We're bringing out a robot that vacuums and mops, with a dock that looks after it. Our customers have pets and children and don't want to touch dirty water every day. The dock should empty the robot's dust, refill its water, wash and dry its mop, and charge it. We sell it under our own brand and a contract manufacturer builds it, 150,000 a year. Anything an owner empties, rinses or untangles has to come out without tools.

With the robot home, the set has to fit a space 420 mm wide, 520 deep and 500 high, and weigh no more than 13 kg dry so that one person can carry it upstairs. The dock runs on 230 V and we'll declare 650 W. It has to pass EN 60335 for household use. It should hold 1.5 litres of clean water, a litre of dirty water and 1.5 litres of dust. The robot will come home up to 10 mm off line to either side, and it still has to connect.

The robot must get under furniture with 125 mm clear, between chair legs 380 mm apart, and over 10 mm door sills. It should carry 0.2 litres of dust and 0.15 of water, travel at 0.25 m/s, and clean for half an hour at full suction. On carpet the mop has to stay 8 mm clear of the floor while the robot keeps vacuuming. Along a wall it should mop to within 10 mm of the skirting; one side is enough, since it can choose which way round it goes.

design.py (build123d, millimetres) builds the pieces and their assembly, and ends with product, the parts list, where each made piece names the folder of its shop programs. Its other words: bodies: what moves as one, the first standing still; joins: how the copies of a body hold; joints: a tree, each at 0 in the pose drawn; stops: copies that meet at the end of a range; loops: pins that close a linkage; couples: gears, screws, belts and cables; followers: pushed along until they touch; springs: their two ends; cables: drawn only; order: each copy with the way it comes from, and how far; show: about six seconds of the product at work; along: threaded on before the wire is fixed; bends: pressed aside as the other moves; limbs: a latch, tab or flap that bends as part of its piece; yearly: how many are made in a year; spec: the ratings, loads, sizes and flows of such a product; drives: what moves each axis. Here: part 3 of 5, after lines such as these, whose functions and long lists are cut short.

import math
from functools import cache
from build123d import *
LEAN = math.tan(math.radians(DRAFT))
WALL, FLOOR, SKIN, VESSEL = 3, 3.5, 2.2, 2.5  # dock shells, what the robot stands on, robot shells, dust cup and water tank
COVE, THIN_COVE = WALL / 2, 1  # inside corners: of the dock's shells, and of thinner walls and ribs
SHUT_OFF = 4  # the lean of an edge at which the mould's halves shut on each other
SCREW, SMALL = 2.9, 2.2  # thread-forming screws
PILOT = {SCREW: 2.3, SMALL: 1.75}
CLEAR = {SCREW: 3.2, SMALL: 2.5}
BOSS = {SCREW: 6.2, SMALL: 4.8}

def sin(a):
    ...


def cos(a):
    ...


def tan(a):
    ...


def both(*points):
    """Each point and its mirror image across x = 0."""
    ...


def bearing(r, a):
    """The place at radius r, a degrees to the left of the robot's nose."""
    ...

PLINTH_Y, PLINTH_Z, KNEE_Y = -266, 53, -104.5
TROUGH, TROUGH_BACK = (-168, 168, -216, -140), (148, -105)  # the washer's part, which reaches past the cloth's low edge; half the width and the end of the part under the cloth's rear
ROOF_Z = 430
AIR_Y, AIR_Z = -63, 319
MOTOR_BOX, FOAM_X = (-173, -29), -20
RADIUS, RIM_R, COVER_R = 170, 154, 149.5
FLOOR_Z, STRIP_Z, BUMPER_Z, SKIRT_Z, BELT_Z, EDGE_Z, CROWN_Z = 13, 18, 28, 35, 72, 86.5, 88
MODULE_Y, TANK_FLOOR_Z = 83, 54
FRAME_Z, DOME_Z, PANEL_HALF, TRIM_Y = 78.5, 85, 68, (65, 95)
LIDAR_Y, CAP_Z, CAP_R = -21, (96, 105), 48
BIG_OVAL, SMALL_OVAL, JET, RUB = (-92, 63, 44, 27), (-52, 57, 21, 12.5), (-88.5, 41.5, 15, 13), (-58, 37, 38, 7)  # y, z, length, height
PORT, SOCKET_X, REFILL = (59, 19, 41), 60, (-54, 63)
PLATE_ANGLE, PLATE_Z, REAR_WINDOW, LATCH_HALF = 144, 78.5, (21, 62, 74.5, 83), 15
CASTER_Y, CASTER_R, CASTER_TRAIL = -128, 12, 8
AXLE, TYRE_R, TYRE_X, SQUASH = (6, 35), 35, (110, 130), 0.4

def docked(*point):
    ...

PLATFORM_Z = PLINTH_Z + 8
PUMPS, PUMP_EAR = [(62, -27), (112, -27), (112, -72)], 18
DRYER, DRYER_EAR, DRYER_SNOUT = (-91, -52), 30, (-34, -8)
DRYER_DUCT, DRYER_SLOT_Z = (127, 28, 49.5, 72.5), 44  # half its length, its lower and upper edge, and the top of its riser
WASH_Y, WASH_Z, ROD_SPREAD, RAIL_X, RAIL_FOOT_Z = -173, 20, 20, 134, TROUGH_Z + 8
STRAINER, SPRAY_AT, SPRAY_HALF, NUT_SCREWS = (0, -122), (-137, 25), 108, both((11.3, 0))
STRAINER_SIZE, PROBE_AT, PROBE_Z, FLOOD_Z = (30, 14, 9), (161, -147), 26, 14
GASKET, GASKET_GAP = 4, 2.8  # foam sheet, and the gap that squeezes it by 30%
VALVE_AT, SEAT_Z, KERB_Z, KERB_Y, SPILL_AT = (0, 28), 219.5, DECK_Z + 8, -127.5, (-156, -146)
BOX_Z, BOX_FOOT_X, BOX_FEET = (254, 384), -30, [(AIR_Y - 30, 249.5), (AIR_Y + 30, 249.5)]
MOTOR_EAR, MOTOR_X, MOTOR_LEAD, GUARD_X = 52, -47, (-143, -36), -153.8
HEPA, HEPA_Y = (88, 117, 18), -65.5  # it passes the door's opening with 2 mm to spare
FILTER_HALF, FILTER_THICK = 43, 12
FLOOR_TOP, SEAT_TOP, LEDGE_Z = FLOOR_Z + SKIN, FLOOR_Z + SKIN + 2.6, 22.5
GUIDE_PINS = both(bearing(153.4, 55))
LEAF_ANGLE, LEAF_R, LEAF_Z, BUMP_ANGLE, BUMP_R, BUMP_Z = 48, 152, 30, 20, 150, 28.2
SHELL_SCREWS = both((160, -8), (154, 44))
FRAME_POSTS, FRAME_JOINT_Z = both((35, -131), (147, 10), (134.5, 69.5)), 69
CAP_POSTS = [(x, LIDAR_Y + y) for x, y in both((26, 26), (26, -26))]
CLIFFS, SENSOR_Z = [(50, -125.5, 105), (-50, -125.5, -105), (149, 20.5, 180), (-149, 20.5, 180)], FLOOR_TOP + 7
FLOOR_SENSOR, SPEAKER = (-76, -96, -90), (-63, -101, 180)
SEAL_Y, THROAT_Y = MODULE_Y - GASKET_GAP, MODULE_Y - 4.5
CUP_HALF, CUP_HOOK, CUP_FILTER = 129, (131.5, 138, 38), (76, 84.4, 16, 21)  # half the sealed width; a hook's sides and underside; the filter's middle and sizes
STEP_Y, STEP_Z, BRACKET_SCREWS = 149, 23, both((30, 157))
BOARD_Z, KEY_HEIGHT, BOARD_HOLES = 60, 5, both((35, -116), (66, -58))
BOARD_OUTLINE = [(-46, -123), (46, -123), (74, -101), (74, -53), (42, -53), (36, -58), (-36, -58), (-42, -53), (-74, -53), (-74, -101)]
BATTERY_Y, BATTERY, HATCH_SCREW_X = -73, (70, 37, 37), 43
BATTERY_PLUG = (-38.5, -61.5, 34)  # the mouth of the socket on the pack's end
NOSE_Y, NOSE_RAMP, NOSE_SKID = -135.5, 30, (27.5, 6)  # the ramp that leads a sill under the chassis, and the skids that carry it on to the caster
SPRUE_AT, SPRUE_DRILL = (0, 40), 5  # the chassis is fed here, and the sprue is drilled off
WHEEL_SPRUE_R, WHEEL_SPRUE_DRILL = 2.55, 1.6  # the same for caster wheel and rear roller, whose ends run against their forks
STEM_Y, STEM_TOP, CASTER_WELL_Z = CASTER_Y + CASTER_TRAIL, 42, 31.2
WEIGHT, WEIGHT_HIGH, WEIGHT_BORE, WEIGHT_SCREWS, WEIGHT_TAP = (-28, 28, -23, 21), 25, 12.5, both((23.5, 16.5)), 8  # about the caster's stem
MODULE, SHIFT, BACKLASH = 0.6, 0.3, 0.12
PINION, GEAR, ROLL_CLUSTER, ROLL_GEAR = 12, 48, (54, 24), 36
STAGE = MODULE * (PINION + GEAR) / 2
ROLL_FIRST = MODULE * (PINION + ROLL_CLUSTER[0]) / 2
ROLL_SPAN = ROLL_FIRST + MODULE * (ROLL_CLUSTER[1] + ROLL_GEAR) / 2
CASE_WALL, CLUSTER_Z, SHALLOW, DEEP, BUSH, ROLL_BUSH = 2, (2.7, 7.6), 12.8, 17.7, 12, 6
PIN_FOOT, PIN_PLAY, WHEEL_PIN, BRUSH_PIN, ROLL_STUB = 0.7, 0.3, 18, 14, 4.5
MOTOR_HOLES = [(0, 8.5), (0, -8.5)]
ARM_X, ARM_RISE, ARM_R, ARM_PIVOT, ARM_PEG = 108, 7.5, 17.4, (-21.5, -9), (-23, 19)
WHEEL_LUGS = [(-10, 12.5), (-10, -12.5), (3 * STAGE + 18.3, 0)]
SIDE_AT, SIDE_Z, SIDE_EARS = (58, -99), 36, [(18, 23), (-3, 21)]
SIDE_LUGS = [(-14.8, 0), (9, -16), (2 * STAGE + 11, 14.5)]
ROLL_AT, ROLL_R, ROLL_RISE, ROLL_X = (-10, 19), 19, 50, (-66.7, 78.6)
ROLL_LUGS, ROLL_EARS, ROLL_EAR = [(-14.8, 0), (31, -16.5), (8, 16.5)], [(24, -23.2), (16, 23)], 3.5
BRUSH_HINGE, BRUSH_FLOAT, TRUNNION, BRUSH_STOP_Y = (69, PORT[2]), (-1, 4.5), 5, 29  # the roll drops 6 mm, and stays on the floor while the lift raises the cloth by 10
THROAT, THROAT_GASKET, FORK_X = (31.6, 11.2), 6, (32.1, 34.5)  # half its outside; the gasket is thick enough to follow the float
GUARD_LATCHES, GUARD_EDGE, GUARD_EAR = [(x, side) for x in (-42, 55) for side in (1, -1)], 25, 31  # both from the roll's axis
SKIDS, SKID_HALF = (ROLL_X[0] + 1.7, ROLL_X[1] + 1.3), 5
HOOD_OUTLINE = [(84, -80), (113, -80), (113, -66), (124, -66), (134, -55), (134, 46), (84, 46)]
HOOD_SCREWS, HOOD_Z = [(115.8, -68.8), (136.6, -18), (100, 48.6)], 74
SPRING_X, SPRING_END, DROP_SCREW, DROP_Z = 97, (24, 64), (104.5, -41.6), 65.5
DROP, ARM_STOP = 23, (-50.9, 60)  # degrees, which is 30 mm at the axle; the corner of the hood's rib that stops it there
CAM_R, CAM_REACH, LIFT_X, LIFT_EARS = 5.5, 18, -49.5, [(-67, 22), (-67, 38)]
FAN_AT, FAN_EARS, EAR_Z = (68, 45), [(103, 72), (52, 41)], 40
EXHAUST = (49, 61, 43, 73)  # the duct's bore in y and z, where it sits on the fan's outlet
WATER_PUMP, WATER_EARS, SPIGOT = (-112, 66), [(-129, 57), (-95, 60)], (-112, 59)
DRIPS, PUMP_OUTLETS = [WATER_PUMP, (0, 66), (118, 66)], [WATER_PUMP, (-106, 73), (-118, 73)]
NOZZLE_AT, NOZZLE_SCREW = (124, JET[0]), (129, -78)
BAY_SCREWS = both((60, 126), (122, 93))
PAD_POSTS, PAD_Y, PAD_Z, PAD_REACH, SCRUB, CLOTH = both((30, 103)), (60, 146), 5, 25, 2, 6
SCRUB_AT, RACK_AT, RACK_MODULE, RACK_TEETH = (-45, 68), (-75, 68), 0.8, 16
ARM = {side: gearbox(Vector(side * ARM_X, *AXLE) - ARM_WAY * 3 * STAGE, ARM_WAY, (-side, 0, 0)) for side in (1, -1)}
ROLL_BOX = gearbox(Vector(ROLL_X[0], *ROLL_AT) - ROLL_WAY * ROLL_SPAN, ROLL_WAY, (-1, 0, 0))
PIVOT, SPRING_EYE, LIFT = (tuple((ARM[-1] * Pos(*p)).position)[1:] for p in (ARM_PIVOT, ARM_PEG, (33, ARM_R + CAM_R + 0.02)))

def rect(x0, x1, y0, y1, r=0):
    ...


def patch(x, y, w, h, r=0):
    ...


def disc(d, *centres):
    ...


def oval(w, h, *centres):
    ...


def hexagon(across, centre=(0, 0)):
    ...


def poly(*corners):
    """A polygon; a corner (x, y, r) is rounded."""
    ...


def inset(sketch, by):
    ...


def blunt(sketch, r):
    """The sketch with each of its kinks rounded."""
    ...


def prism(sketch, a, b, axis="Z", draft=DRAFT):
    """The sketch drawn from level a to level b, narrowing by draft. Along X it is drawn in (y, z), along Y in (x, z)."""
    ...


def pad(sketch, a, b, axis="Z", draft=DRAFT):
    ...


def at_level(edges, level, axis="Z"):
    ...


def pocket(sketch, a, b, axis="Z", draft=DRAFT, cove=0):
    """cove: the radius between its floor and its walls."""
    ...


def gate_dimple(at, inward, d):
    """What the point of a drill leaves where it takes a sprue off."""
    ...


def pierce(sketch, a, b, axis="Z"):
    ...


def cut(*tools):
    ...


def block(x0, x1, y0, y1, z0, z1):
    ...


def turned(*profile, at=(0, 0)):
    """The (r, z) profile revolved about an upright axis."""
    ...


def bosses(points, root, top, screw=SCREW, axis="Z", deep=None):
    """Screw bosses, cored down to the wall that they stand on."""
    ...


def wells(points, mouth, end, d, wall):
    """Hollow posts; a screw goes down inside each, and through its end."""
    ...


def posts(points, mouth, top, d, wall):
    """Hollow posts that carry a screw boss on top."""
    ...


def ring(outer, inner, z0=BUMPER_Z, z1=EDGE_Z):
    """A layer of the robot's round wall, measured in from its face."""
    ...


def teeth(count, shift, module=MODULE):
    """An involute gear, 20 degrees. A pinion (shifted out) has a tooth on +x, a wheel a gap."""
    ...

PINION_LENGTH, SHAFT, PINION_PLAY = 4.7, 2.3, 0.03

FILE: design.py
def make_output_gear(count=GEAR, bush=BUSH, stub=6):
    """In its case's frame: the journal runs in the case's bush, and the hexagon carries the torque."""
    z0, z1, end = CASE_WALL + 0.3, CASE_WALL + 5.8, -bush - 0.2
    with BuildPart() as p:
        pad(teeth(count, -SHIFT), z0, z1, draft=0)
        pierce(disc(MODULE * count - 6.5) - disc(10.1), z0 + 2.4, z1 + 1)
        pad(disc(10.1), z0, end)
        pad(hexagon(8), end, end - stub)
        pocket(disc(5.6), z1, end + 5, draft=1)
        pocket(disc(PILOT[SCREW] + 0.06), end - stub, end - stub + 8.5)
    return p.part


def case_shell(outline, lugs, depth, pins, output, bush):
    """An open gear case with its motor seat, pin posts and output bush. pins: (place, height of its post)."""
    pad(outline + disc(BOSS[SMALL], *lugs), depth, 0, draft=0.8)
    pocket(inset(outline, 1.8), depth, CASE_WALL, draft=0.8, cove=THIN_COVE)
    pocket(disc(PILOT[SMALL] + 0.06, *lugs), depth, depth - 10)
    for x, top in pins:
        pad(disc(5.4, (x, 0)), 1, top - 0.15)
    pad(disc(14.4, (output, 0)), 1, -bush)
    pad(disc(13, (output, 0)), 1, CASE_WALL + 0.15, draft=0)
    pocket(disc(10.35, (output, 0)), CASE_WALL + 0.2, -bush - 1)
    pierce(disc(10.1) + disc(2.7, *MOTOR_HOLES), -1, depth)
    for x, top in pins:
        pocket(disc(2.55 + 2 * LEAN * (top - PIN_FOOT), (x, 0)), top, PIN_FOOT)


def case_lid(outline, lugs, depth, pins, length):
    """The pins lie in blind holes of case and lid, which shut them in."""
    end = PIN_FOOT + length + PIN_PLAY
    pad(outline + disc(BOSS[SMALL], *lugs), depth, depth + CASE_WALL, draft=0)
    for x, low in pins:
        pad(disc(5.4, (x, 0)), depth + 1, low + 9.65)
        pad(disc(5.4, (x, 0)), depth + 1, end + 1.2, draft=0)
    pad(oval(2, 6, (pins[-1][0] + STAGE + 3.9, 0)), depth + 1, CASE_WALL + 6)  # takes the output gear's thrust
    pierce(disc(2.55, *[(x, 0) for x, _ in pins]), 0, end)
    pierce(disc(CLEAR[SMALL], *lugs), 0, depth + 3)


WHEEL_PINS = [(STAGE, CLUSTER_Z[1]), (2 * STAGE, CLUSTER_Z[0])]
SIDE_PINS, ROLL_PINS = [(STAGE, CLUSTER_Z[0])], [(ROLL_FIRST, CLUSTER_Z[0])]


def arm_outline():
    return oval(3 * STAGE + ARM_R + 14, 2 * ARM_R, ((3 * STAGE + ARM_R - 14) / 2, 0))


def make_wheel_case(side):
    """The wheel's swing arm, which is also its gear case."""
    (px, py), (ex, ey) = ARM_PIVOT, ARM_PEG
    with BuildPart() as p:
        pad(poly((px - 4.5, py), (px, py - 4.5), (-6, -12), (-6, 12), (ex + 4, ey + 4, 4), (ex - 4, ey + 4, 4)), DEEP, DEEP - 3, draft=0)
        pad(disc(9, ARM_PIVOT), DEEP - 3, -2.5)
        pad(disc(9, ARM_PIVOT), DEEP - 3, ARM_X - 86.5)
        pad(disc(4.5, ARM_PEG), DEEP - 2, 1.5)  # takes the spring's hook, and presses the drop switch
        case_shell(arm_outline(), WHEEL_LUGS, DEEP, WHEEL_PINS, 3 * STAGE, BUSH)
        pierce(disc(3.96, ARM_PIVOT), -3, ARM_X - 86)  # the grooves in the pin's middle third bite here
        for end, inward in ((-2.5, 10.4), (ARM_X - 86.5, -10.4)):
            pocket(disc(4.15, ARM_PIVOT), end, end + inward)
    return p.part if side < 0 else p.part.mirror(Plane.XZ)


def make_wheel_lid():
    with BuildPart() as p:
        case_lid(arm_outline(), WHEEL_LUGS, DEEP, WHEEL_PINS, WHEEL_PIN)
    return p.part


def side_outline():
    return disc(28) + disc(2 * ARM_R, (STAGE, 0)) + disc(2 * ARM_R, (2 * STAGE, 0))


def make_side_case():
    with BuildPart() as p:
        pad(Sketch() + [oval(8, 16, (x, y - 4)) for x, y in SIDE_EARS], SHALLOW, SHALLOW - 2.2, draft=0)
        case_shell(side_outline(), SIDE_LUGS, SHALLOW, SIDE_PINS, 2 * STAGE, BUSH)
        pierce(disc(CLEAR[SCREW], *SIDE_EARS), 0, SHALLOW + 1)
    return p.part


def make_side_lid():
    with BuildPart() as p:
        case_lid(side_outline(), SIDE_LUGS, SHALLOW, SIDE_PINS, BRUSH_PIN)
    return p.part


def roll_outline():
    return disc(28) + disc(38.4, (ROLL_FIRST, 0)) + disc(27.4, (ROLL_SPAN, 0))


def roll_ears():
    return disc(7.6, *ROLL_EARS) + [poly((x - 3.8, y), (x + 3.8, y), (ROLL_FIRST + 5, 0), (ROLL_FIRST - 5, 0)) for x, y in ROLL_EARS]


def make_roll_case():
    """Its bush is its pilot in the brush housing's end wall."""
    with BuildPart() as p:
        pad(roll_ears(), ROLL_EAR, 0, draft=0.8)
        case_shell(roll_outline(), ROLL_LUGS, SHALLOW, ROLL_PINS, ROLL_SPAN, ROLL_BUSH)
        pierce(disc(CLEAR[SCREW], *ROLL_EARS), -1, ROLL_EAR + 1)
    return p.part


def make_roll_lid():
    with BuildPart() as p:
        case_lid(roll_outline(), ROLL_LUGS, SHALLOW, ROLL_PINS, BRUSH_PIN)
    return p.part


# ---- Chassis and what it carries
def spot(place, x=0, y=0):
    """A point of a fitting that stands at place: (x, y, the way it looks)."""
    return tuple((Pos(*place[:2]) * Rot(0, 0, place[2]) * Pos(x, y)).position)[:2]


def side_ears():
    return [(SIDE_AT[0] + x, SIDE_AT[1] + y) for x, y in SIDE_EARS]

def weight_screws():
    return [(x, STEM_Y + y) for x, y in WEIGHT_SCREWS]


def hood_plan(inward=0):
    return inset(poly(*HOOD_OUTLINE), inward)


def flipped(sketch):
    return sketch + sketch.mirror(Plane.YZ)


def nose_ramp(wall):
    """What is cut from under the chassis's nose."""
    y = lambda z: NOSE_Y - (z - FLOOR_Z - wall / cos(NOSE_RAMP)) / tan(NOSE_RAMP)
    top = LEDGE_Z - SKIN + wall
    return prism(poly((y(5), 5), (y(top), top), (-150, top), (-150, 5)), -70, 70, "X", 0)


@cache
def chassis_form(wall):
    """The outside of the dish, or with a wall its inside."""
    z = FLOOR_Z + wall
    kink = lambda r, round_by: (r, z, round_by) if wall else (r, z)
    front = turned((0, z), kink(143.4 - wall * 0.8, THIN_COVE), (145 - wall * 0.8, LEDGE_Z - SKIN + wall), (156 + wall, LEDGE_Z - SKIN + wall), (156 + wall + 20 * wall * tan(SHUT_OFF), LEDGE_Z + 20 * wall), (0, LEDGE_Z + 20 * wall))
    rear = turned((0, z), kink(161 - wall * 0.4, 4), (168.8 - wall, 20 + wall * 0.5, 6 - wall), (169 - wall, SKIRT_Z + wall), (0, SKIRT_Z + wall))
    with BuildPart() as p:
        add(rear & prism(rect(-200, 200, -25 + wall, 200), 40, 10))
        add(front & block(-200, 200, -200, -20, 0, 70))
        pocket(rect(-58.4 - wall, 58.4 + wall, STEP_Y - wall, 190), 12, STEP_Z + wall)
        cut(nose_ramp(wall))
    return p.part


def module_place():
    """Where the skirt is lowered for the rear module."""
    return prism(rect(-175, 175, MODULE_Y - 0.2, 175), BUMPER_Z, 40, draft=-SHUT_OFF)


def chimney_plan():
    x, y, _ = BATTERY_PLUG
    return rect(x - 4.5, 2 - BATTERY[0] / 2, y - 8, y + 8, 1)


def under_chimney_mouth():
    """The chimney's cheeks slope up from its outer wall to the roof of the battery's bay."""
    x, roof = BATTERY_PLUG[0], FLOOR_TOP + BATTERY[2] + 3.2
    return prism(poly((x - 10, FLOOR_Z), (x - 10, 40), (x - 3, 40), (x + 1, roof), (x + 10, roof), (x + 10, FLOOR_Z)), BATTERY_Y - 10, BATTERY_Y + 30, "Y", 0)


def make_chassis():
    wide, long, high = BATTERY
    seats, (roll_y, _), (hinge_y, hinge_z) = both(*HOOD_SCREWS) + BAY_SCREWS, ROLL_AT, BRUSH_HINGE
    slot, chimney = rect(ROLL_X[0] - 1, ROLL_X[1] + 3.4, roll_y - 24.3, roll_y + 25.8), chimney_plan()
    with BuildPart() as p:
        add(chassis_form(0))
        cut(chassis_form(SKIN))
        cut(module_place())
        # raised from the floor: kerbs round the openings, screw seats, caster well and battery bay
        pad(flipped(hood_plan()) + inset(slot, -2.4) + disc(10.8, *seats), FLOOR_TOP - 0.3, SEAT_TOP, draft=0)
        pad(disc(48.6, (0, STEM_Y)) & disc(289), FLOOR_TOP - 0.3, CASTER_WELL_Z)
        pad(disc(11.8, (0, STEM_Y)), 31, STEM_TOP)
        pad(patch(0, BATTERY_Y, 100.4, long + 11.4, 5), FLOOR_TOP - 0.3, FLOOR_TOP + SKIN, draft=0)
        pad(patch(0, BATTERY_Y, wide + 7, long + 7, 5), FLOOR_TOP, FLOOR_TOP + high + 3.2)
        add(prism(inset(chimney, -2), FLOOR_TOP + 1, 60) & under_chimney_mouth())
        pocket(disc(44, (0, STEM_Y)), FLOOR_Z, 29, cove=THIN_COVE)
        pierce(patch(0, BATTERY_Y, 96, long + 7, 3), FLOOR_Z - 1, FLOOR_TOP)
        pocket(patch(0, BATTERY_Y, wide + 2.6, long + 2.6, 3), FLOOR_TOP, FLOOR_TOP + high + 1, cove=THIN_COVE)
        pocket(chimney, FLOOR_TOP, 60)  # the pack's socket and plug slide up here; its lead is long enough to be plugged outside
        pierce(disc(6.4, *seats), FLOOR_Z - 1, SEAT_TOP - SKIN)
        wheel = hood_plan(2.2) + rect(120, 143, -63, -32)
        roll = slot + rect(ROLL_X[0] - 17.2, ROLL_X[0] + 7, -46, 8) + [rect(x - 10, x + 10, roll_y, roll_y + side * (GUARD_EDGE + 5.5) + 1) for x, side in GUARD_LATCHES]
        pocket(flipped(wheel) + roll + disc(14.6, (SIDE_AT[0] + 2 * STAGE, SIDE_AT[1])), FLOOR_Z, SKIRT_Z + 1, draft=0.6)
        pocket(disc(7.4, (0, STEM_Y)), 29, STEM_TOP)
        openings = [disc(9.4, SCRUB_AT), disc(3.1, *DRIPS), disc(CLEAR[SCREW], *seats), disc(6, *[spot(c, 0, -8) for c in CLIFFS]), disc(12, spot(FLOOR_SENSOR, 0, -13)), disc(2.4, *[spot(SPEAKER, x, y - 15) for x in (-4, 0, 4) for y in (-4, 0, 4)])]
        openings += [patch(x + PAD_REACH / 2, y, PAD_REACH + 7, 21, 3) for x, y in PAD_POSTS]
        pierce(Sketch() + openings, FLOOR_Z - 1, STEM_TOP + 1)
        pierce(disc(CLEAR[SMALL], *BRACKET_SCREWS), STEP_Z - 1, STEP_Z + 3)
        # saddles that close the hoods' slots under the pivot pins and the cams
        saddles = [(85.1, PIVOT[0], 3.7, PIVOT[1] - 2.05), (111.9, PIVOT[0], 3.7, PIVOT[1] - 2.05), (85.1, LIFT[0], 8, LIFT[1] - 4.15)]
        add([prism(patch(side * x, y, 2.2, w), SEAT_TOP - 0.5, top) for x, y, w, top in saddles for side in (1, -1)])
        bosses(GUIDE_PINS, LEDGE_Z + 1.5, STRIP_Z - 0.2, SMALL)
        wells(FRAME_POSTS, FLOOR_Z, FRAME_JOINT_Z, 7.2, 2)
        wells(weight_screws(), FLOOR_Z, CASTER_WELL_Z, 6.6, 2.2)
        posts(BOARD_HOLES, FLOOR_Z, BOARD_Z, 5.4, 1.8)
        posts(side_ears(), FLOOR_Z, SIDE_Z + SHALLOW - 2.2, 5.4, 1.8)
        bosses(SHELL_SCREWS, FLOOR_TOP, SKIRT_Z + 0.1)
        bosses(FAN_EARS + WATER_EARS + LIFT_EARS, FLOOR_TOP, EAR_Z, deep=20)
        # forks for the brush housing's trunnions, and the rib that ends its drop
        pad(flipped(rect(FORK_X[0] - 0.25, FORK_X[1] + 0.25, hinge_y - 7, hinge_y + 7)), FLOOR_TOP - 0.3, hinge_z + 5)
        pierce(disc(TRUNNION + 0.3, BRUSH_HINGE) + poly(*[(hinge_y + way * (TRUNNION / 2 + out), hinge_z + up) for way, out, up in ((1, 0.15, 0), (1, 0.5, 6), (-1, 0.5, 6), (-1, 0.15, 0))]), -40, 40, "X")
        pad(rect(-25, 25, BRUSH_STOP_Y - 0.1, BRUSH_STOP_Y + 2), FLOOR_TOP - 0.3, hinge_z - THROAT[1] / cos(BRUSH_FLOAT[1]) - (hinge_y - BRUSH_STOP_Y) * tan(BRUSH_FLOAT[1]) - 0.5)
        bosses(both((HATCH_SCREW_X, BATTERY_Y)), FLOOR_TOP + SKIN, 26, deep=11)
        bosses([spot(s) for s in (*CLIFFS, FLOOR_SENSOR, SPEAKER)], FLOOR_TOP, SENSOR_Z, SMALL)
        bosses(both(bearing(LEAF_R, LEAF_ANGLE)), LEDGE_Z, LEAF_Z, SMALL)
        bosses(both(bearing(BUMP_R, BUMP_ANGLE)), LEDGE_Z, BUMP_Z, SMALL, deep=6.2)
        bosses([NOZZLE_SCREW], LEDGE_Z, JET[1] - 5, SMALL)
        x, z = NOSE_SKID
        toe = NOSE_Y + (FLOOR_Z - z) / tan(NOSE_RAMP)
        cut(nose_ramp(0))
        add(prism(poly((NOSE_Y, FLOOR_Z), (toe, z, 4), (toe + 7, z, 4), (toe + 14, FLOOR_Z)), -40, 40, "X", 0) & prism(flipped(rect(x - 1.2, x + 1.2, -140, -100)), FLOOR_Z, z - 1))
        pad(disc(9, SPRUE_AT), FLOOR_TOP - 0.3, FLOOR_TOP + 1.2, draft=30)
        gate_dimple((*SPRUE_AT, FLOOR_Z), (0, 0, 1), SPRUE_DRILL)
    return p.part


def make_hatch():
    with BuildPart() as p:
        pad(patch(0, BATTERY_Y, 95.4, BATTERY[1] + 6.4, 3), FLOOR_Z, FLOOR_TOP, draft=0)
        pad(Sketch() + [patch(x, BATTERY_Y, 1.6, 30) for x in (-25, 0, 25)], FLOOR_TOP - 0.5, FLOOR_TOP + 0.8, draft=0)
        pierce(disc(CLEAR[SCREW], *both((HATCH_SCREW_X, BATTERY_Y))), FLOOR_Z - 1, FLOOR_TOP + 1)
    return p.part


def arch(y, z, d):
    """A slot with a round top, open downward."""
    flare = (z - 10) * tan(0.7)
    return disc(d, (y, z)) + poly((y - d / 2, z), (y + d / 2, z), (y + d / 2 + flare, 10), (y - d / 2 - flare, 10))


def make_hood(side):
    roof, motor = HOOD_Z - 2, ARM[1].position
    with BuildPart() as p:
        pad(blunt(hood_plan(), THIN_COVE + 1), SEAT_TOP, HOOD_Z)
        pad(disc(7, *HOOD_SCREWS), SEAT_TOP, SEAT_TOP + 10)
        pad(rect(112, 114.6, PIVOT[0] - 4, PIVOT[0] + 5), SEAT_TOP, PIVOT[1] + 4)  # closes the pivot's slot on its outer side
        pocket(blunt(hood_plan(2), THIN_COVE + 0.6), SEAT_TOP, roof, cove=THIN_COVE)
        pocket(disc(PILOT[SCREW] + 0.06, *HOOD_SCREWS), SEAT_TOP, SEAT_TOP + 8.5)
        pierce(arch(*PIVOT, 4.15), 80, 113.05, "X")
        pierce(arch(*LIFT, 8.25), 80, 90, "X")
        pierce(arch(motor.Y, motor.Z, 30.4), 120, 140, "X")
        y, z = SPRING_END
        pad(rect(SPRING_X - 6, SPRING_X + 6, y - 9, y + 5), roof + 0.5, z - 4)
        pocket(rect(SPRING_X - 3.8, SPRING_X + 4.2, SPRING_EYE[0] - 6, y + 9, 1), HOOD_Z, z - 5)  # the spring is hooked on from above, through this slot
        pad(hexagon(3.8, SPRING_END), SPRING_X - 4.5, SPRING_X + 4.5, "X", 0)  # and this bar holds its rear hook
        pad(rect(90.6, 93, ARM_STOP[0], ARM_STOP[0] + 16), roof + 0.5, ARM_STOP[1])  # stops the arm's drop
        bosses([DROP_SCREW], roof, DROP_Z, SMALL, deep=7)
        pierce(oval(5, 9, (DROP_SCREW[0] + 1, DROP_SCREW[1] - 9)), roof - 1, HOOD_Z + 1)
    return p.part if side > 0 else p.part.mirror(Plane.YZ)


def hub_rim(d):
    """Six keys carry the torque from the hub to the tyre."""
    return disc(d) + [Rot(0, 0, a) * rect(20, d / 2 + 1, -2, 2) for a in range(0, 360, 60)]


def make_hub():
    """Its outer face is up, and the wheel's middle at z = 0."""
    with BuildPart() as p:
        pad(hub_rim(60.2), -10, 10)
        pocket(disc(56), -10, 6.2, draft=1)
        pocket(disc(55.6), 10, 8.2, cove=THIN_COVE)
        pad(disc(13), 6.5, 0.2)
        pad(Sketch() + [Rot(0, 0, a) * rect(9, 28.4, -0.8, 0.8) for a in range(0, 360, 60)], 6.5, -3)
        fillet(at_level(p.edges(), 6.2), THIN_COVE)
        pocket(hexagon(8.15), 0.2, 6.2)
        pierce(disc(CLEAR[SCREW]), 0, 10)
    return p.part


def make_tyre():
    lug = rect(TYRE_R - 3, TYRE_R + 1, -2.7, 2.7)
    with BuildPart() as p:
        pad(disc(2 * TYRE_R), -1.5, 1.5, draft=0)
        for way in (1, -1):
            pad(disc(2 * TYRE_R - 4) + (Sketch() + [Rot(0, 0, a + 3.75 * way) * lug for a in range(0, 360, 15)] & disc(2 * TYRE_R)), way * 1.5, way * 10)
        pocket(hub_rim(59), -10, 10)
    return p.part


CAM_GROOVE = -3.3


def make_cam():
    """Its hub runs in the hood's slot, between lobe and flange; the lobe lies on +x, and the hexagon bar ends in it on z."""
    lean = math.degrees(math.asin((CAM_R - 3) / CAM_REACH))
    flank = [(x + r * sin(lean), side * r * cos(lean)) for x, r, side in ((0, CAM_R, 1), (CAM_REACH, 3, 1), (CAM_REACH, 3, -1), (0, CAM_R, -1))]
    lobe = disc(2 * CAM_R) + disc(6, (CAM_REACH, 0)) + poly(*flank)
    with BuildPart() as p:
        pad(lobe, 0, 3, draft=0)
        pad(lobe, 3, 6, draft=1)
        pad(disc(8), 0, CAM_GROOVE, draft=0)
        pad(disc(10.6), CAM_GROOVE, CAM_GROOVE - 1.5, draft=0)
        pocket(poly((3.9, 3.2, 0.5), (3.9, -3.2, 0.5), (CAM_REACH, -1.2, 0.5), (CAM_REACH, 1.2, 0.5)), 6, 2.2, draft=1)
        pocket(hexagon(4.05), -5, 4.6)
    return p.part


def make_lift_shaft():
    with BuildPart() as p:
        pad(hexagon(4), -91.2, 91.2, "X", 0)
    return p.part


def make_caster_fork():
    with BuildPart() as p:
        pad(disc(30) & rect(-10, 10, -20, 20), 26, 28.8, draft=0)
        cheek = poly((-14, 27), (8, 27), (-CASTER_TRAIL + 4, 8, 4), (-CASTER_TRAIL - 4, 8, 4))
        for side in (1, -1):
            add(prism(cheek, side * 7, side * 11, "X", 0) & prism(rect(side * 7.2, side * 10, -20, 20), 27, 7) & prism(disc(34), 27, 7))
        pad(disc(7.1), 28.5, STEM_TOP + 0.2)
        pocket(disc(PILOT[SCREW] + 0.06), STEM_TOP + 0.2, 28.8)
        pierce(disc(2.9, (-CASTER_TRAIL, CASTER_R)), -12, 12, "X")
    return p.part


def make_caster_wheel(r=CASTER_R, half=7, bore=3.2):
    with BuildPart() as p:
        with BuildSketch(Plane.XZ):
            with BuildLine():
                ThreePointArc((r * 0.8, -half), (r, 0), (r * 0.8, half))
                Polyline((r * 0.8, half), (bore / 2, half), (bore / 2, -half), (r * 0.8, -half))
            make_face()
        revolve(axis=Axis.Z)
        for way in (1, -1) * (r > 8):
            pocket(disc(r * 1.3) - disc(7), way * half, way * 1.2, draft=3)
        gate_dimple((WHEEL_SPRUE_R, 0, half), (0, 0, -1), WHEEL_SPRUE_DRILL)
    return p.part


@cache
def chamber():
    y, z = ROLL_AT
    return prism(arch(y, z, 40), ROLL_X[0], ROLL_X[1] + 1, "X", 0) & prism(rect(ROLL_X[0] + SKIN, ROLL_X[1], -60, 40), 9, 50)


def throat(end):
    return prism(patch(0, PORT[2], 58, 18, 3), end, ROLL_AT[0], "Y")


def roll_screws():
    return [tuple((ROLL_BOX * Pos(*at)).position)[1:] for at in ROLL_EARS]


def roll_seat(start):
    """The holes in the housing's end wall, for the gear case's bush and screws."""
    return prism(disc(14.6, ROLL_AT), start, ROLL_X[0] + 3, "X", 0) + prism(disc(PILOT[SCREW], *roll_screws()), start, ROLL_X[0] + 6.1, "X", 0)


def make_brush_housing():
    """Floats: it hangs by two trunnions at the end of its throat, and rides on the guard's skids."""
    (y, z), (x0, x1), (half, high), (upper, lower) = ROLL_AT, ROLL_X, THROAT, roll_screws()
    edge, catch = GUARD_EDGE, FLOOR_Z - 2
    arm = [(edge + 0.45, 33), (edge + 2.3, 33), (edge + 2.05, catch - 4), (edge + 0.9, catch - 4), (edge - 0.9, catch - 0.6), (edge - 0.9, catch), (edge + 0.2, catch)]
    with BuildPart() as p:
        add(prism(arch(y, z, 44.4), x0, x1 + 3, "X", 0) & prism(rect(x0 - 1, x1 + SKIN, -60, 40), FLOOR_Z, 50))
        duct, side_view = rect(-half, half, y - SKIN, THROAT_Y + 1), poly((y - 4, 60), (y - 4, PORT[2] - high - 0.9), (THROAT_Y + 2, PORT[2] - high), (THROAT_Y + 2, 60))
        cheeks = patch(0, BRUSH_HINGE[0], 2 * FORK_X[0] - 0.4, TRUNNION + 3)
        add(prism(duct, PORT[2] - high - 1, PORT[2] + high) + prism(cheeks, PORT[2], PORT[2] - high - 1) + prism(cheeks, PORT[2], PORT[2] + high) & prism(side_view, -50, 50, "X", 0))
        pierce(rect(-half - 1, half + 1, THROAT_Y, MODULE_Y), z, BELT_Z)
        pad(disc(TRUNNION, BRUSH_HINGE), -FORK_X[1], FORK_X[1], "X", 0)
        ears = [prism(rect(x0 - 1, x0 + 6.1, at - 3.2, at + 3.2), foot, top + 3.1) for (at, top), foot in ((upper, z + 12), (lower, lower[1] - 3.1))]
        add(Part() + ears + prism(rect(x0 - 1, x0 + SKIN, lower[0] + 1, y), lower[1] - 3.1, lower[1] + 3.1) & block(x0, x1, -60, 40, 0, 60))
        for x, side in GUARD_LATCHES:  # a thumb bends each 1.1 mm, to 1% of strain
            strut = poly(*[(y + side * out, level) for out, level in ((15, 33), (edge + 1, 33), (edge + 1, 29), (21.5, 14), (15, 14))])
            add(prism(strut, x - 9, x + 9, "X", 0) & prism(Sketch() + [patch(x + k, y, 2.2, 80) for k in (-7.1, 7.1)], 14, 33, draft=0.7))
            add(prism(poly(*[(y + side * out, level) for out, level in arm]), x - 9, x + 9, "X", 0) & prism(patch(x, y, 11.6, 80), 33, 6) + prism(patch(x, y, 16, 80), 29, 33))
        cut(chamber(), throat(THROAT_Y), roll_seat(x0 - 1))
        pierce(poly((y - 5.2, 10), (y + 5.2, 10), (y + 5.05, z + 5.05), (y - 5.05, z + 5.05)), x1 - 1, x1 + 4, "X")
    return p.part


ROLL_LENGTH = ROLL_X[1] - ROLL_X[0] - ROLL_BUSH - 3


def make_roll_core():
    """The driven end is at z = 0."""
    with BuildPart() as p:
        pad(disc(18.6), ROLL_LENGTH, 0)
        pocket(disc(14.6), ROLL_LENGTH, 11)
        pocket(hexagon(8.5), 0, 8.6, draft=2)  # the taper lets the roll tip out
    return p.part


def make_roll_sleeve():
    with BuildPart() as p:
        fins = Sketch() + [Rot(0, 0, a) * rect(0, ROLL_R - 0.1, -0.9, 0.9) for a in range(15, 360, 90)] + disc(21.6)
        add(Solid.extrude_linear_with_rotation(fins.face(), (0, 0, 0), (0, 0, ROLL_LENGTH), 60))
        pocket(disc(18.66), ROLL_LENGTH, 0)
    return p.part


def make_idle_cap():
    """The roll's far end runs on its stub; its square head sits in the housing's slot."""
    with BuildPart() as p:
        pad(disc(21), 0, 2, draft=0)
        pad(disc(14.3), 0, -8)
        pad(patch(0, 0, 10, 10), 2, 5, draft=0)
        pocket(disc(10), -8, 0)
        pocket(disc(6), 0, 3)
    return p.part


def make_guard():
    (y, z), (x0, x1), top = ROLL_AT, (SKIDS[0] - 1.4, SKIDS[1] + 1.4), FLOOR_Z
    stop = top + (BRUSH_HINGE[0] - y + GUARD_EAR) * tan(BRUSH_FLOAT[0])
    with BuildPart() as p:
        tabs = [rect(x - 8.5, x + 8.5, y, y + side * (GUARD_EDGE + 2)) - rect(x - 6.1, x + 6.1, y + side * GUARD_EDGE, y + side * 30) for x, side in GUARD_LATCHES]
        pad(rect(x0, x1, y - 23.5, y + 23.5) + tabs, top - 2, top, draft=0)
        add(prism(poly((y - 23.5, 11), (y + 23.5, 11), (y + 16.5, 5), (y - 16.5, 5)), -90, 90, "X", 0) & prism(rect(x0, x1, -60, 40), 11, 5))
        skid = poly((y - 16.5, 5.1), (y - 16.5, 5), (y - SKID_HALF, 0), (y + SKID_HALF, 0), (y + 16.5, 5), (y + 16.5, 5.1))
        add(prism(skid, -90, 90, "X", 0) & prism(Sketch() + [patch(x, y, 2.6, 60) for x in SKIDS], 5.1, 0))
        pad(rect(-15, 15, y - GUARD_EAR, y - 20, 2), stop - 2, stop, draft=0)  # meets the chassis when the housing is right up
        cut(prism(poly((y - 20, top + 1), (y + 20, top + 1), (y + 19.6, 10.6), (y + 14.6, 5), (y + 14.6, 4), (y - 14.6, 4), (y - 14.6, 5), (y - 19.6, 10.6)), -90, 90, "X", 0) & prism(rect(x0 + 2.7, x1 - 2.7, -60, 40), 14, 3))
        pierce(disc(15, ROLL_AT), x0 - 1, x0 + 4, "X")
        pad(rect(x1 - 2.3, x1 - 0.1, y - 4, y + 4), top - 0.5, z - 5.05, draft=0)  # holds the idle cap up
    return p.part


SQUEEGEE_LEAN = math.degrees(math.atan2(6, 7))  # the slope of the guard's lips


def make_squeegee():
    """Hangs from the guard's rear lip to the floor, and keeps what the roll throws from passing under it."""
    with BuildPart() as p:
        pad(rect(SKIDS[0] + 4, SKIDS[1] - 4, -7, 6.2, 0.5), 0, 1, draft=0)
    return p.part


def make_counterweight():
    """Keeps the centre of mass 10 mm ahead of the axle with a full tank, so that the lift raises the cloth and not the nose."""
    with BuildPart() as p:
        pad(rect(*WEIGHT), 0, WEIGHT_HIGH, draft=0)
        pierce(disc(WEIGHT_BORE), -1, WEIGHT_HIGH + 1)
        for at in WEIGHT_SCREWS:
            cut(turned((0, 0), (1.5, 0), (1.5, WEIGHT_TAP), (1.25, WEIGHT_TAP), (1.25, WEIGHT_TAP + 3), (0, WEIGHT_TAP + 3 + 1.25 / tan(59)), at=at))  # M3
    return p.part


def make_side_brush():
    """About its shaft, at its height over the floor."""
    top = SIDE_Z - BUSH - 0.2
    with BuildPart() as p:
        pad(disc(13.4), 5, top)
        pad(disc(24) + poly((0, 6), (0, -6), (-28, -3.2), (-28, 3.2)), 7.4, 5, draft=0)
        pocket(hexagon(8.15), top, top - 6)
        pocket(disc(8), 5, top - 8)
        pierce(disc(CLEAR[SCREW]), 0, top)
    return p.part


def make_bay():
    """The floor and front wall of the rear module's bay; the pad's motors stand on its shelf."""
    low, wall = BUMPER_Z - SKIN, MODULE_Y - 3
    with BuildPart() as p:
        pad(disc(331) & rect(-170, 170, wall, STEP_Y - 2.6), low, BUMPER_Z, draft=0)
        pad(rect(-86, -FORK_X[1] - 1, 59, wall + 1, 0), low, BUMPER_Z, draft=0)
        pad(Sketch() + [rect(a, b, wall, wall + 2.4) for a, b in ((-CUP_HALF, SPIGOT[0] - 6), (SPIGOT[0] + 6, -FORK_X[1] - 1), (102.5, CUP_HALF))], BUMPER_Z - 0.5, BELT_Z - 1)
        pad(disc(18, *BAY_SCREWS[:2]) - disc(14.8, *BAY_SCREWS[:2]), low + 0.5, SEAT_TOP)
        bosses(BAY_SCREWS, low, SEAT_TOP, deep=9)
        pierce(disc(4.2, SCRUB_AT, RACK_AT) + disc(1.8, *[(x + s * 4.5, y) for x, y in (SCRUB_AT, RACK_AT) for s in (1, -1)]), low - 1, BUMPER_Z + 1)
    return p.part


def make_carrier():
    """Carries the pad sideways; its rack meshes with the extension pinion."""
    z0, z1, pitch = FLOOR_TOP + 0.1, FLOOR_TOP + 2.3, math.pi * RACK_MODULE
    line, flank = RACK_AT[1] + RACK_MODULE * RACK_TEETH / 2, tan(20) * RACK_MODULE
    points = [(RACK_AT[0] + pitch * (k + 0.5) + side * (pitch / 4 - 0.06 + rise * flank), line + rise * RACK_MODULE) for k in range(-12, 3) for side, rise in ((-1, 1.25), (-1, -1), (1, -1), (1, 1.25))]
    with BuildPart() as p:
        pad((rect(-97, 72, 87, 137, 5) & disc(314) & disc(319.2, (-PAD_REACH, 0))) + rect(points[0][0], points[-1][0], line + 2, 92), z0, z1, draft=0)
        pad(poly(*points, (points[-1][0], line + 3.2), (points[0][0], line + 3.2)), z0, z0 + 5.5, draft=0)
        pierce(oval(11.2 + PAD_REACH, 11.2, *[(x - PAD_REACH / 2, y) for x, y in BAY_SCREWS[:2]]) + oval(6.3, 16.4 + 2 * SCRUB, *PAD_POSTS), z0 - 1, z1 + 1)
        pierce(rect(-18, 18, 95, 129, 5) + rect(-85, -42, 95, 113, 5), z0 - 1, z1 + 1)
    return p.part


def d_bore():
    return disc(2.95) & rect(-2, 2, -2, 0.98)


def make_rack_pinion():
    with BuildPart() as p:
        pad(teeth(RACK_TEETH, 0, RACK_MODULE), 0, 7, draft=0)
        pocket(disc(7.6) - disc(5.4), 0, 2.5, draft=0)
        pierce(d_bore(), -1, 8)
    return p.part


def make_eccentric():
    with BuildPart() as p:
        pad(disc(8.4), 0, 7)
        pad(disc(4, (SCRUB, 0)), 0, -8.2, draft=0)
        pierce(d_bore(), 1.6, 8)
    return p.part


def pad_plan(inward=0):
    return inset(disc(2 * RADIUS - 8) & rect(-200, 200, *PAD_Y), inward)


def make_pad_plate():
    top, (x, y) = PAD_Z + SKIN, SCRUB_AT
    with BuildPart() as p:
        pad(pad_plan(), PAD_Z, FLOOR_Z - 1.5)
        pocket(pad_plan(2), FLOOR_Z - 1.5, top)
        pad(Sketch() + [rect(xx - 0.8, xx + 0.8, 85, 135) for xx in (-90, 0, 70)], top - 0.5, FLOOR_Z - 0.2)
        slot = oval(PAD_REACH + 2 * SCRUB + 6, 4.2, (x - PAD_REACH / 2, y))
        pad(inset(slot, -1.8), top - 0.5, FLOOR_Z - 0.8)
        pocket(slot, FLOOR_Z, top, draft=0.5)
        pad(oval(6, 16, *PAD_POSTS), top - 0.5, FLOOR_TOP + 2.5)
        pocket(disc(PILOT[SCREW] + 0.06, *[(px, py + k) for px, py in PAD_POSTS for k in (-5, 0, 5)]), FLOOR_TOP + 2.5, top)
        pierce(disc(7, *BAY_SCREWS, *FRAME_POSTS[-2:]), PAD_Z - 1, top + 1)  # for the screwdriver
        pierce(disc(3, *[(xx, 76) for xx in range(-130, 131, 26)]), PAD_Z - 1, top + 1)  # the water soaks through here
    return p.part


def make_cloth():
    """The robot's weight presses its pile 1 mm into the floor."""
    with BuildPart() as p:
        pad(poly((-150, PAD_Y[0] + 3, 6), (150, PAD_Y[0] + 3, 6), (150, PAD_Y[1] - 2), (-150, PAD_Y[1] - 2)) & disc(2 * RADIUS - 20), 0, CLOTH, draft=0)
    return p.part


def make_module_plate():
    """Closes the dust cup and the water tank. The filter stands 5 mm off it, so that the fan draws through all its pleats."""
    y, z, (x, w, h, deep), (x0, x1, low) = MODULE_Y, PORT[2], CUP_FILTER, CUP_HOOK
    with BuildPart() as p:
        pad(rect(-145.6, 145.6, BUMPER_Z, BELT_Z - 0.5), y, y + 2, "Y", 0)
        pad(patch(x, z, w + 3.6, h + 3.6, 2), y + 1, y + 5 + deep, "Y")
        pad(disc(5, SPIGOT), y + 1, y - 7, "Y")
        pocket(patch(x, z, w, h, 1), y + 5 + deep, y + 7, "Y")
        pocket(patch(x, z, w - 3, h - 1, 1), y + 7, y + 2, "Y")
        pierce(patch(FAN_AT[0], z, 56, h - 1.4, 1) + patch(0, z, 58, 18, 3) + flipped(rect(x0 - 0.2, x1 + 0.2, low, low + 3.2)), y - 1, y + 2, "Y")
        pocket(disc(2.6, SPIGOT), y + 2, y - 7.5, "Y")
    return p.part


def make_gasket(thick=GASKET):
    with BuildPart() as p:
        pad(patch(0, 0, 66, 25, 5) - patch(0, 0, 57, 16.6, 3), 0, thick, draft=0)
    return p.part


def make_cup_gasket():
    high = TANK_FLOOR_Z - BUMPER_Z - 0.4
    with BuildPart() as p:
        pad(patch(0, 0, 2 * CUP_HALF, high, 1) - patch(0, 0, 2 * CUP_HALF - 6, high - 5.8, 1), 0, GASKET, draft=0)
    return p.part


def make_flap():
    """Glued along its upper edge only: the robot's fan sucks it shut, the dock's sucks it open."""
    with BuildPart() as p:
        pad(patch(0, 0, PORT[0] - 5, PORT[1] - 1.4, 2), 0, 1, draft=0)
    return p.part


def make_exhaust():
    with BuildPart() as p:
        pad(inset(rect(*EXHAUST, 0.8), -1.6), 100, 152, "X")
        pocket(rect(*EXHAUST, 0.8), 100, 153, "X")
    return p.part


def make_jet():
    """An elbow that turns the fan's bleed air out through the bumper."""
    (x, y), z = NOZZLE_AT, JET[1]
    with BuildPart() as p:
        pad(rect(x - 4, x + 9, y - 4.5, y + 4.5, 1), z - 5, z + 3.5)
        pad(oval(7, 14, (NOZZLE_SCREW[0], NOZZLE_SCREW[1] - 3.5)), z - 5, z - 3.4, draft=0)
        pad(disc(5.2, NOZZLE_AT), z + 3, z + 9)
        pocket(rect(y - 2.8, y + 2.8, z - 3.2, z + 1.8, 0.6), x + 9, x - 2.2, "X")
        pocket(disc(3, NOZZLE_AT), z + 9, z + 1)
        pierce(disc(CLEAR[SMALL], NOZZLE_SCREW), z - 6, z)
    return p.part


def angle_piece(sheet, foot, leg, radius):
    """A foot round a screw at the origin, bent up 90 degrees at -y. foot: (width, behind, ahead); leg: (width, from, to) above the foot's underside."""
    (width, behind, ahead), (long, z0, z1) = foot, leg
    profile = poly((behind, 0), (-ahead, 0, radius + sheet), (-ahead, z0 + 0.1), (-ahead + sheet, z0 + 0.1), (-ahead + sheet, sheet, radius), (behind, sheet))
    add(prism(profile, -width / 2, width / 2, "X", 0))
    add(prism(rect(-long / 2, long / 2, z0, z1, 0.5), -ahead, -ahead + sheet, "Y", 0))
    pierce(disc(CLEAR[SMALL]), -1, 1)


LEAF = (0.6, (8, 4, 11.25), (82, 3.4, 8.2), 2.4)
PLATE = (0.4, (8, 3.5, 7.6), (27, 1, 6.4), 0.4)


def make_leaf():
    with BuildPart() as p:
        angle_piece(*LEAF)
    return p.part


def make_charging_plate():
    with BuildPart() as p:
        angle_piece(*PLATE)
    return p.part


def make_main_board():
    with BuildPart() as p:
        pad(poly(*[(x, y, 1) for x, y in BOARD_OUTLINE]), 0, 1.6, draft=0)
        pierce(disc(CLEAR[SCREW], *BOARD_HOLES), -1, 2)
    return p.part


# ---- Bought parts, to their sizes
def barrel(*steps):
    """Round steps (diameter, from z, to z), one on the other."""
    for d, z0, z1 in steps:
        pad(disc(d), z0, z1, draft=0)


def ears(points, z, thick=2, screw=SCREW, to=(0, 0)):
    """Mounting lugs that reach from a unit's body out to its screws."""
    for x, y in points:
        way = Vector(x - to[0], y - to[1])
        pad(Pos((x + to[0]) / 2, (y + to[1]) / 2) * Rot(0, 0, math.degrees(math.atan2(way.Y, way.X))) * oval(way.length + BOSS[screw] + 1, BOSS[screw] + 1), z, z + thick, draft=0)
    pierce(disc(CLEAR[screw], *points), z - 0.01, z + thick + 0.01)


def make_screw(d, length, head, high, point=0.8):
    with BuildPart() as p:
        add(turned((0, high), (head * 0.33, high), (head / 2, high * 0.55), (head / 2, 0), (d / 2, 0), (d / 2, point * d - length), (d * (0.5 - point / 2), -length), (0, -length)))
        pierce(patch(0, 0, head * 0.5, head * 0.12) + patch(0, 0, head * 0.12, head * 0.5), high * 0.45, high)
    return p.part


def make_pin(d, length, edge=None):
    with BuildPart() as p:
        barrel((d, 0, length))
        chamfer(p.edges().filter_by(GeomType.CIRCLE), edge or d / 10)
    return p.part


def make_sleeve(outer, bore, length):
    with BuildPart() as p:
        pad(disc(outer) - disc(bore), 0, length, draft=0)
    return p.part


def make_foot():
    with BuildPart() as p:
        add(turned((0, 0), (6, 0), (5.05, -3), (0, -3)))
    return p.part


def make_motor(d, length, encoder=False):
    """A brushed can motor, its face at z = 0. The shaft shows at the tail, where it is backed while the pinion is pressed on."""
    with BuildPart() as p:
        barrel((d, -length, 0), (10, 0, 2))
        chamfer(p.edges().filter_by(GeomType.CIRCLE).group_by(SortBy.RADIUS)[-1], 0.8)
        if encoder:
            barrel((20, -length - 3, -length))
        else:
            pad(Sketch() + [patch(0, y, 3, 0.5) for y in (-9, 9)], -length, -length - 2, draft=0)
        pierce(disc(SHAFT + 0.06), -length - 4, 3)
        pierce(disc(2.5, *MOTOR_HOLES), -4.5, 0)
    return p.part


def make_motor_shaft(length, tip):
    with BuildPart() as p:
        barrel((SHAFT, -length, tip))
    return p.part


def make_gearmotor(screws=4.5, length=24):
    """An N20 or N30 motor on its spur gearbox, its face at z = 0."""
    with BuildPart() as p:
        pad(patch(0, 0, 2 * screws + 3, 10), -9, 0, draft=0)
        pad(disc(12) & patch(0, 0, 12, 10), -length, -9, draft=0)
        pierce(disc(3.06), -8, 1)
        pierce(disc(1.6, (screws, 0), (-screws, 0)), -3.5, 0)
    return p.part


def make_gearmotor_shaft():
    with BuildPart() as p:
        barrel((3, -7.9, 10))
        pierce(rect(-2, 2, 1, 2), 2, 11)
    return p.part


def make_lead_screw():
    with BuildPart() as p:
        barrel((3, -7.9, 0.2), (6, 0.2, 2 * RAIL_X + 6))
    return p.part


def make_lead_nut():
    with BuildPart() as p:
        barrel((10, -16, 2))
        ears(NUT_SCREWS, 0, screw=SMALL)
        pierce(disc(6.06), -17, 3)
    return p.part


def make_spray_bar():
    """Lies along z, with +y up. Each jet is aimed just inside the cloth's rear edge, from where the water runs down its slope."""
    with BuildPart() as p:
        barrel((6, -SPRAY_HALF, SPRAY_HALF), (4.4, SPRAY_HALF, SPRAY_HALF + 5))
        pierce(disc(3), 1 - SPRAY_HALF, SPRAY_HALF + 6)
        for x in range(-100, 101, 25):
            aim = docked(x, min(PAD_Y[1] - 2, math.sqrt((RADIUS - 10) ** 2 - x * x)) - 4, 0)
            cut(Rot(0, 0, -math.degrees(math.atan2(aim.Y - SPRAY_AT[0], aim.Z - SPRAY_AT[1]))) * prism(disc(0.4, (0, x)), 0, 4, "Y", 0))
    return p.part


def make_strainer():
    """Its tube draws from its underside."""
    long, wide, high = STRAINER_SIZE
    with BuildPart() as p:
        pad(patch(0, 0, long, wide, 1), 0, high, draft=0)
        pad(disc(4.4, (0, high - 2.5)), -long / 2, -long / 2 - 5, "X", 0)
        pierce(disc(3, (0, high - 2.5)), -long, 1.5, "X")
        pierce(disc(3), 0, high - 2.5)
    return p.part


def make_flood_probe():
    """Hangs by its lug at z = 0; water between its pins stops the wash pump before it rises to the washer's drive."""
    with BuildPart() as p:
        pad(patch(-8, 0, 7, 9, 1), -5, 4, draft=0)
        pad(disc(1.5, (-8, 2.5), (-8, -2.5)), -5, FLOOD_Z - PROBE_Z, draft=0)
        ears([(0, 0)], 0, 1.4, SMALL, to=(-6, 0))
    return p.part


def make_float():
    """A magnet float in its cage, whose back lies at z = 0; the float rises 8 mm inside it, and is drawn in one with it."""
    with BuildPart() as p:
        pad(patch(0, 0, 18, 32, 3), 0, 14, draft=0)
        pierce(oval(3, 24, (-4, 0), (4, 0)), 11, 14)
    return p.part

def make_foam_filter():
    """Drawn where it stands. Its cap plugs the housing's slot, and its tab reaches up to the filter lid."""
    x, top = FOAM_X, BOX_Z[1] - LEAN * (FOAM_X - MOTOR_BOX[0])
    with BuildPart() as p:
        pad(rect(x, x + FILTER_THICK, AIR_Y - FILTER_HALF, AIR_Y + FILTER_HALF), AIR_Z - 60, top, draft=0)
        pad(rect(x - 0.4, x + FILTER_THICK + 0.6, AIR_Y - FILTER_HALF - 0.5, AIR_Y + FILTER_HALF + 0.5), top - 2.6, top, draft=0)
        pad(patch(x + FILTER_THICK / 2, AIR_Y, FILTER_THICK + 4, 2 * FILTER_HALF + 6, 2), top, top + 3, draft=0)
        pad(patch(x + FILTER_THICK / 2, AIR_Y, 3, 30, 1), top + 3, ROOF_Z + 3, draft=0)
    return p.part


def make_lift_motor():
    """A worm gearmotor with a hollow output; drawn where it stands in the robot."""
    y, z = LIFT
    with BuildPart() as p:
        pad(rect(y - 7.5, 22, z - 15, z + 15, 3), LIFT_X - 10.5, LIFT_X + 10.5, "X", 0)
        pad(disc(24.4, (LIFT_X, z)), 22, 53, "Y", 0)
        pad(rect(LIFT_X - 8, LIFT_X, 16, 24), EAR_Z, z - 14, draft=0)
        ears(LIFT_EARS, EAR_Z, to=(LIFT_X - 4, 20))
        pierce(disc(8.1, LIFT), LIFT_X - 11, LIFT_X + 11, "X")
    return p.part


def make_lift_output():
    with BuildPart() as p:
        barrel((8, -10.7, 10.7), (11, 10.7, 11.7), (11, -11.7, -10.7))
        pierce(hexagon(3.95), -12, 12)
    return p.part


def make_fan():
    """The suction blower; drawn where it stands in the robot."""
    (x, z), back = FAN_AT, SEAL_Y
    with BuildPart() as p:
        pad(disc(58, FAN_AT), 47, back - 3, "Y", 0)
        pad(patch(x, PORT[2], 66, 25, 5), back - 4, back, "Y", 0)
        pad(rect(x, x + 31, z - 2, z + 29, 2), 47, back - 3, "Y", 0)  # the scroll's mouth
        pad(inset(rect(*EXHAUST, 0.8), 0.05), x, 105, "X", 0)
        pad(disc(5, (79, 68)), 48, 42, "Y", 0)
        pad(disc(30, FAN_AT), 48, 45, "Y", 0)
        ears(FAN_EARS, EAR_Z, to=(x, 62))
        pierce(disc(54, FAN_AT) + rect(x + 2, x + 29, z, z + 27), 56, back - 5, "Y")
        pierce(patch(x, PORT[2], 40, 17, 6) - [patch(x + 7 * k, PORT[2], 2, 20) for k in range(-2, 3)], back - 6, back + 1, "Y")  # 5 mm slots keep fingers from the impeller
        pierce(inset(rect(*EXHAUST), 1), x + 12, 106, "X")
        pierce(disc(4.1, FAN_AT), 47, 57, "Y")
    return p.part


def make_impeller(d, high):
    with BuildPart() as p:
        barrel((4, -8, 0), (d, 0, 1.2))
        pad(Sketch() + [Rot(0, 0, a) * poly((d * 0.2, 0), (d * 0.2, 1), (d * 0.44, d * 0.2 + 1), (d * 0.44, d * 0.2)) for a in range(0, 360, 40)], 1, high, draft=0)
    return p.part


def make_water_pump():
    x, y = WATER_PUMP
    with BuildPart() as p:
        pad(rect(x - 11, x + 11, 53, 79, 4), EAR_Z, 66, draft=0)
        pad(disc(2.2, *PUMP_OUTLETS), EAR_Z, EAR_Z - 5, draft=0)
        ears(WATER_EARS, EAR_Z, to=(x, 60))
        pierce(disc(5.1, SPIGOT), 72, 80, "Y")
    return p.part


def make_lidar():
    """About its axis, hung under the top frame."""
    with BuildPart() as p:
        barrel((64, FRAME_Z - 12.5, FRAME_Z), (20, FRAME_Z, FRAME_Z + 6))
        pad(oval(36, 24, (38, 0)), FRAME_Z - 12.5, FRAME_Z, draft=0)
        pad(disc(22, (44, 0)), FRAME_Z - 23, FRAME_Z - 12, draft=0)
        ears([(x, y - LIDAR_Y) for x, y in CAP_POSTS], FRAME_Z - 1.6, 1.6, SMALL)
    return p.part


def make_lidar_head():
    with BuildPart() as p:
        barrel((61, FRAME_Z + 0.2, CAP_Z[1] - 5))
        pierce(disc(20.1), FRAME_Z, FRAME_Z + 6.2)
        pierce(disc(7, (10, 92), (-10, 92)), -32, -25, "Y")
    return p.part


def make_battery():
    (wide, long, high), (x, y, z) = BATTERY, BATTERY_PLUG
    with BuildPart() as p:
        pad(patch(0, high / 2, long, high, 9), -wide / 2, wide / 2, "X", 0)
        pad(rect(x - 3.5, -wide / 2 + 1, y - BATTERY_Y - 7, y - BATTERY_Y + 7), 9, z - FLOOR_TOP - 0.8, draft=0)
    return p.part


def make_switch():
    """A lever microswitch on its bracket: the screw is at the origin, and the lever looks toward -y."""
    with BuildPart() as p:
        pad(rect(-6.4, 6.4, -10.5, -4), -4.4, 1.4, draft=0)
        pierce(rect(-5.9, -5.7, -11, -6), -3.5, 0.5)
        ears([(0, 0)], 0, 1.4, SMALL, to=(0, -5))
    return p.part


def make_switch_lever():
    with BuildPart() as p:
        pad(poly((-5.9, -6), (-5.7, -6), (-5.7, -11.05), (7, -15.3), (7, -15.5), (-5.9, -11.2)), -3.5, 0.5, draft=0)
    return p.part


def make_drop_switch():
    """Hangs by its lug at z = 0. The arm's peg presses its lever by 1.4 mm in the last 3 degrees of its drop, which the lift never reaches."""
    with BuildPart() as p:
        pad(rect(-2.9, 2.9, -12, -3.7), -5.8, 0, draft=0)
        pierce(rect(-2, 2, -12.5, -9), -0.5, -0.3)
        ears([(0, 0)], -1.4, 1.4, SMALL, to=(0, -6))
    return p.part


def make_drop_lever():
    with BuildPart() as p:
        pad(poly((-9, -0.3), (-9, -0.5), (-12.1, -0.5), (-15, -5.8), (-15.2, -5.8), (-12.2, -0.3)), -2, 2, "X", 0)
    return p.part


def make_floor_unit(d, high, reach):
    """A round sensor or speaker that looks down through the floor, its lug's screw at the origin."""
    with BuildPart() as p:
        pad(disc(d, (0, -reach)), FLOOR_TOP - SENSOR_Z, FLOOR_TOP - SENSOR_Z + high, draft=0)
        pierce(disc(d * 0.6, (0, -reach)), FLOOR_TOP - SENSOR_Z, FLOOR_TOP - SENSOR_Z + 1)
        ears([(0, 0)], 0, 1.4, SMALL, to=(0, -reach))
    return p.part


def make_side_sensor():
    with BuildPart() as p:
        pad(rect(-6.5, 6.5, -12, -4.5, 1), -16, 0, draft=0)
        pierce(disc(4, (3, -12), (-3, -12)), -13, -11, "Y")
        ears([(0, 0)], -1.4, 1.4, SMALL, to=(0, -6))
    return p.part


def make_front_sensor():
    """Looks toward +z, which is the robot's front."""
    with BuildPart() as p:
        pad(patch(0, 0, 26, 26, 3), -11, 0, draft=0)
        pad(patch(0, 1, 18.6, 18.6, 3), 0, 4, draft=0)
        ears([(0, 19.7), (0, -19.7)], -1.4, 1.4, SMALL)
    return p.part


def make_receiver():
    """Lies against the inside of the rear window."""
    x0, x1, z0, z1 = REAR_WINDOW
    with BuildPart() as p:
        add(prism(rect(x0 + 8, x1 - 8, z0 + 1, z1 - 1, 1), 140, 175, "Y", 0) & ring(SKIN, SKIN + 5))
    return p.part


def make_brick(w, h, depth, r=1):
    with BuildPart() as p:
        pad(patch(0, 0, w, h, r), 0, depth, draft=0)
    return p.part


def make_pleated(w, h, depth, pitch):
    with BuildPart() as p:
        pad(patch(0, 0, w, h, 2.5 + 3 * (h > 50)), 0, depth, draft=0)
        count = int((w - 10) / pitch)
        pierce(Sketch([poly((x - 0.4 * pitch, -0.1), (x + 0.4 * pitch, -0.1), (x, depth - 2)).face() for x in (pitch * (k - (count - 1) / 2) for k in range(count))]), 2 - h / 2, h / 2 - 2, "Y")
    return p.part


def make_exhaust_filter():
    w, h, deep = HEPA
    with BuildPart() as p:
        add(make_pleated(w, h, deep, 6))
        pad(rect(-12, 12, 2 - h / 2, 26 - h / 2, 3), deep, deep + 0.8, draft=0)  # its pull tab, folded down
    return p.part


def make_bristles():
    with BuildPart() as p:
        add(prism(poly((-5, 5), (-28, 5), (-68, 0.8), (-68, 0), (-28, 2.6), (-5, 2.6)), -8, 8, "Y", 0) & prism(poly((-5, 5), (-28, 3), (-68, 6.5), (-68, -6.5), (-28, -3), (-5, -5)), 0, 6, draft=0))
        pierce(Sketch() + [poly((-34, y / 5), (-69, y - 0.4), (-69, y + 0.4)) for y in (-4, -1.3, 1.3, 4)], 0, 6)
    return p.part


def make_fitting(bore, *steps):
    with BuildPart() as p:
        barrel(*steps)
        pierce(disc(bore), -50, 50)
    return p.part


def make_valve_seat(*barbs):
    """Stands on its boss at z = 0; its barbs point toward +y."""
    level = SEAT_Z - KERB_Z
    with BuildPart() as p:
        barrel((20, 0, 1.5), (14, level - 3.5, 0))
        pierce(disc(8.1), -8, 2)
        pierce(rect(-8, 8, 1, 8), level - 4, level + 3.5)
        pad(disc(4, *[(x, level) for x in barbs]), 0, 4.5, "Y", 0)
    return p.part


def make_beacon():
    """Its left and right emitters lead the robot home; the pair at its end faces the parked robot's rear window."""
    with BuildPart() as p:
        pad(patch(7, 0, 88, 17, 2), -7, 0, draft=0)
        pierce(disc(4.5, *[(x, 0) for x in (-12, 12, 38, 45)]), -2, 0)
    return p.part


def make_pump():
    with BuildPart() as p:
        barrel((24.4, 0, 31), (27, 31, 56))
        pad(disc(4.4, (0, 7), (0, -7)), 56, 63, draft=0)
        ears([(PUMP_EAR, 0), (-PUMP_EAR, 0)], 0)
    return p.part


def make_dryer():
    """The flange of its snout lies against the duct's riser."""
    (x0, x1), mouth = DRYER_SNOUT, TROUGH_BACK[1] + 0.3 - DRYER[1]
    with BuildPart() as p:
        barrel((68, 0, 26))
        pad(rect(x0, x1, mouth, 0), -3, 9, draft=0)
        pad(rect(x0 - 2, x1 + 2, mouth, mouth + 1.5), PLINTH_Z + 0.1 - PLATFORM_Z, DRYER_DUCT[3] - PLATFORM_Z, draft=0)
        ears([(DRYER_EAR, -DRYER_EAR), (-DRYER_EAR, DRYER_EAR)], 0)
        pierce(disc(46), 5, 27)
        pierce(rect(x0 + 1.5, x1 - 1.5, -1.5, 7.5), mouth - 1, -10, "Y")
    return p.part


def make_cased_unit(w, long, high, ear):
    """Hangs under the deck by two lugs."""
    with BuildPart() as p:
        pad(patch(0, 0, w, long, 2), -high, 0, draft=0)
        ears([(0, ear), (0, -ear)], -2)
    return p.part


def make_suction_motor():
    """Its inlet is at z = 0, and its tail toward +z."""
    with BuildPart() as p:
        barrel((84, 0, 36), (70, 36, 44), (30, 96, 108))
        pad(disc(66) & patch(0, 0, 70, 54), 44, 96, draft=0)
        ears([(0, MOTOR_EAR), (0, -MOTOR_EAR)], MOTOR_BOX[1] - WALL - 4 - MOTOR_X)
        pierce(disc(36), -1, 6)
        pierce(disc(78), 2, 22)
        pierce(disc(4.1), 20, 40)
        pierce(disc(5, *[(38 * cos(a), 38 * sin(a)) for a in range(15, 360, 30)]), 20, 37)
    return p.part


def make_plug():
    with BuildPart() as p:
        add(turned((0, 0), (4.5, 0), (7, 16), (16, 26), (18, 28), (18, 34), (0, 34)))
        pad(disc(4.8, (9.5, 0), (-9.5, 0)), 34, 53, draft=0)
    return p.part


# ---- Where things sit
X, Y, Z = Vector(1, 0, 0), Vector(0, 1, 0), Vector(0, 0, 1)
SIDES, OVER = (1, -1), Rot(0, 180, 0)
WHEEL_MOTOR, ROLL_MOTOR, SIDE_MOTOR = (27.7, 30), (27.7, 38), (32, 13)  # diameter and length of the cans
SPRING_D, SPRING_WIRE, SPRING_COILS, SPRING_FREE, SPRING_LENGTH = 7, 1, 45, 60, SPRING_END[0] - SPRING_EYE[0] - 4.4
CAM_X, WASHER = 87, 0.8


def aimed(origin, z, x=X):
    return Plane(origin, x_dir=x, z_dir=z).location
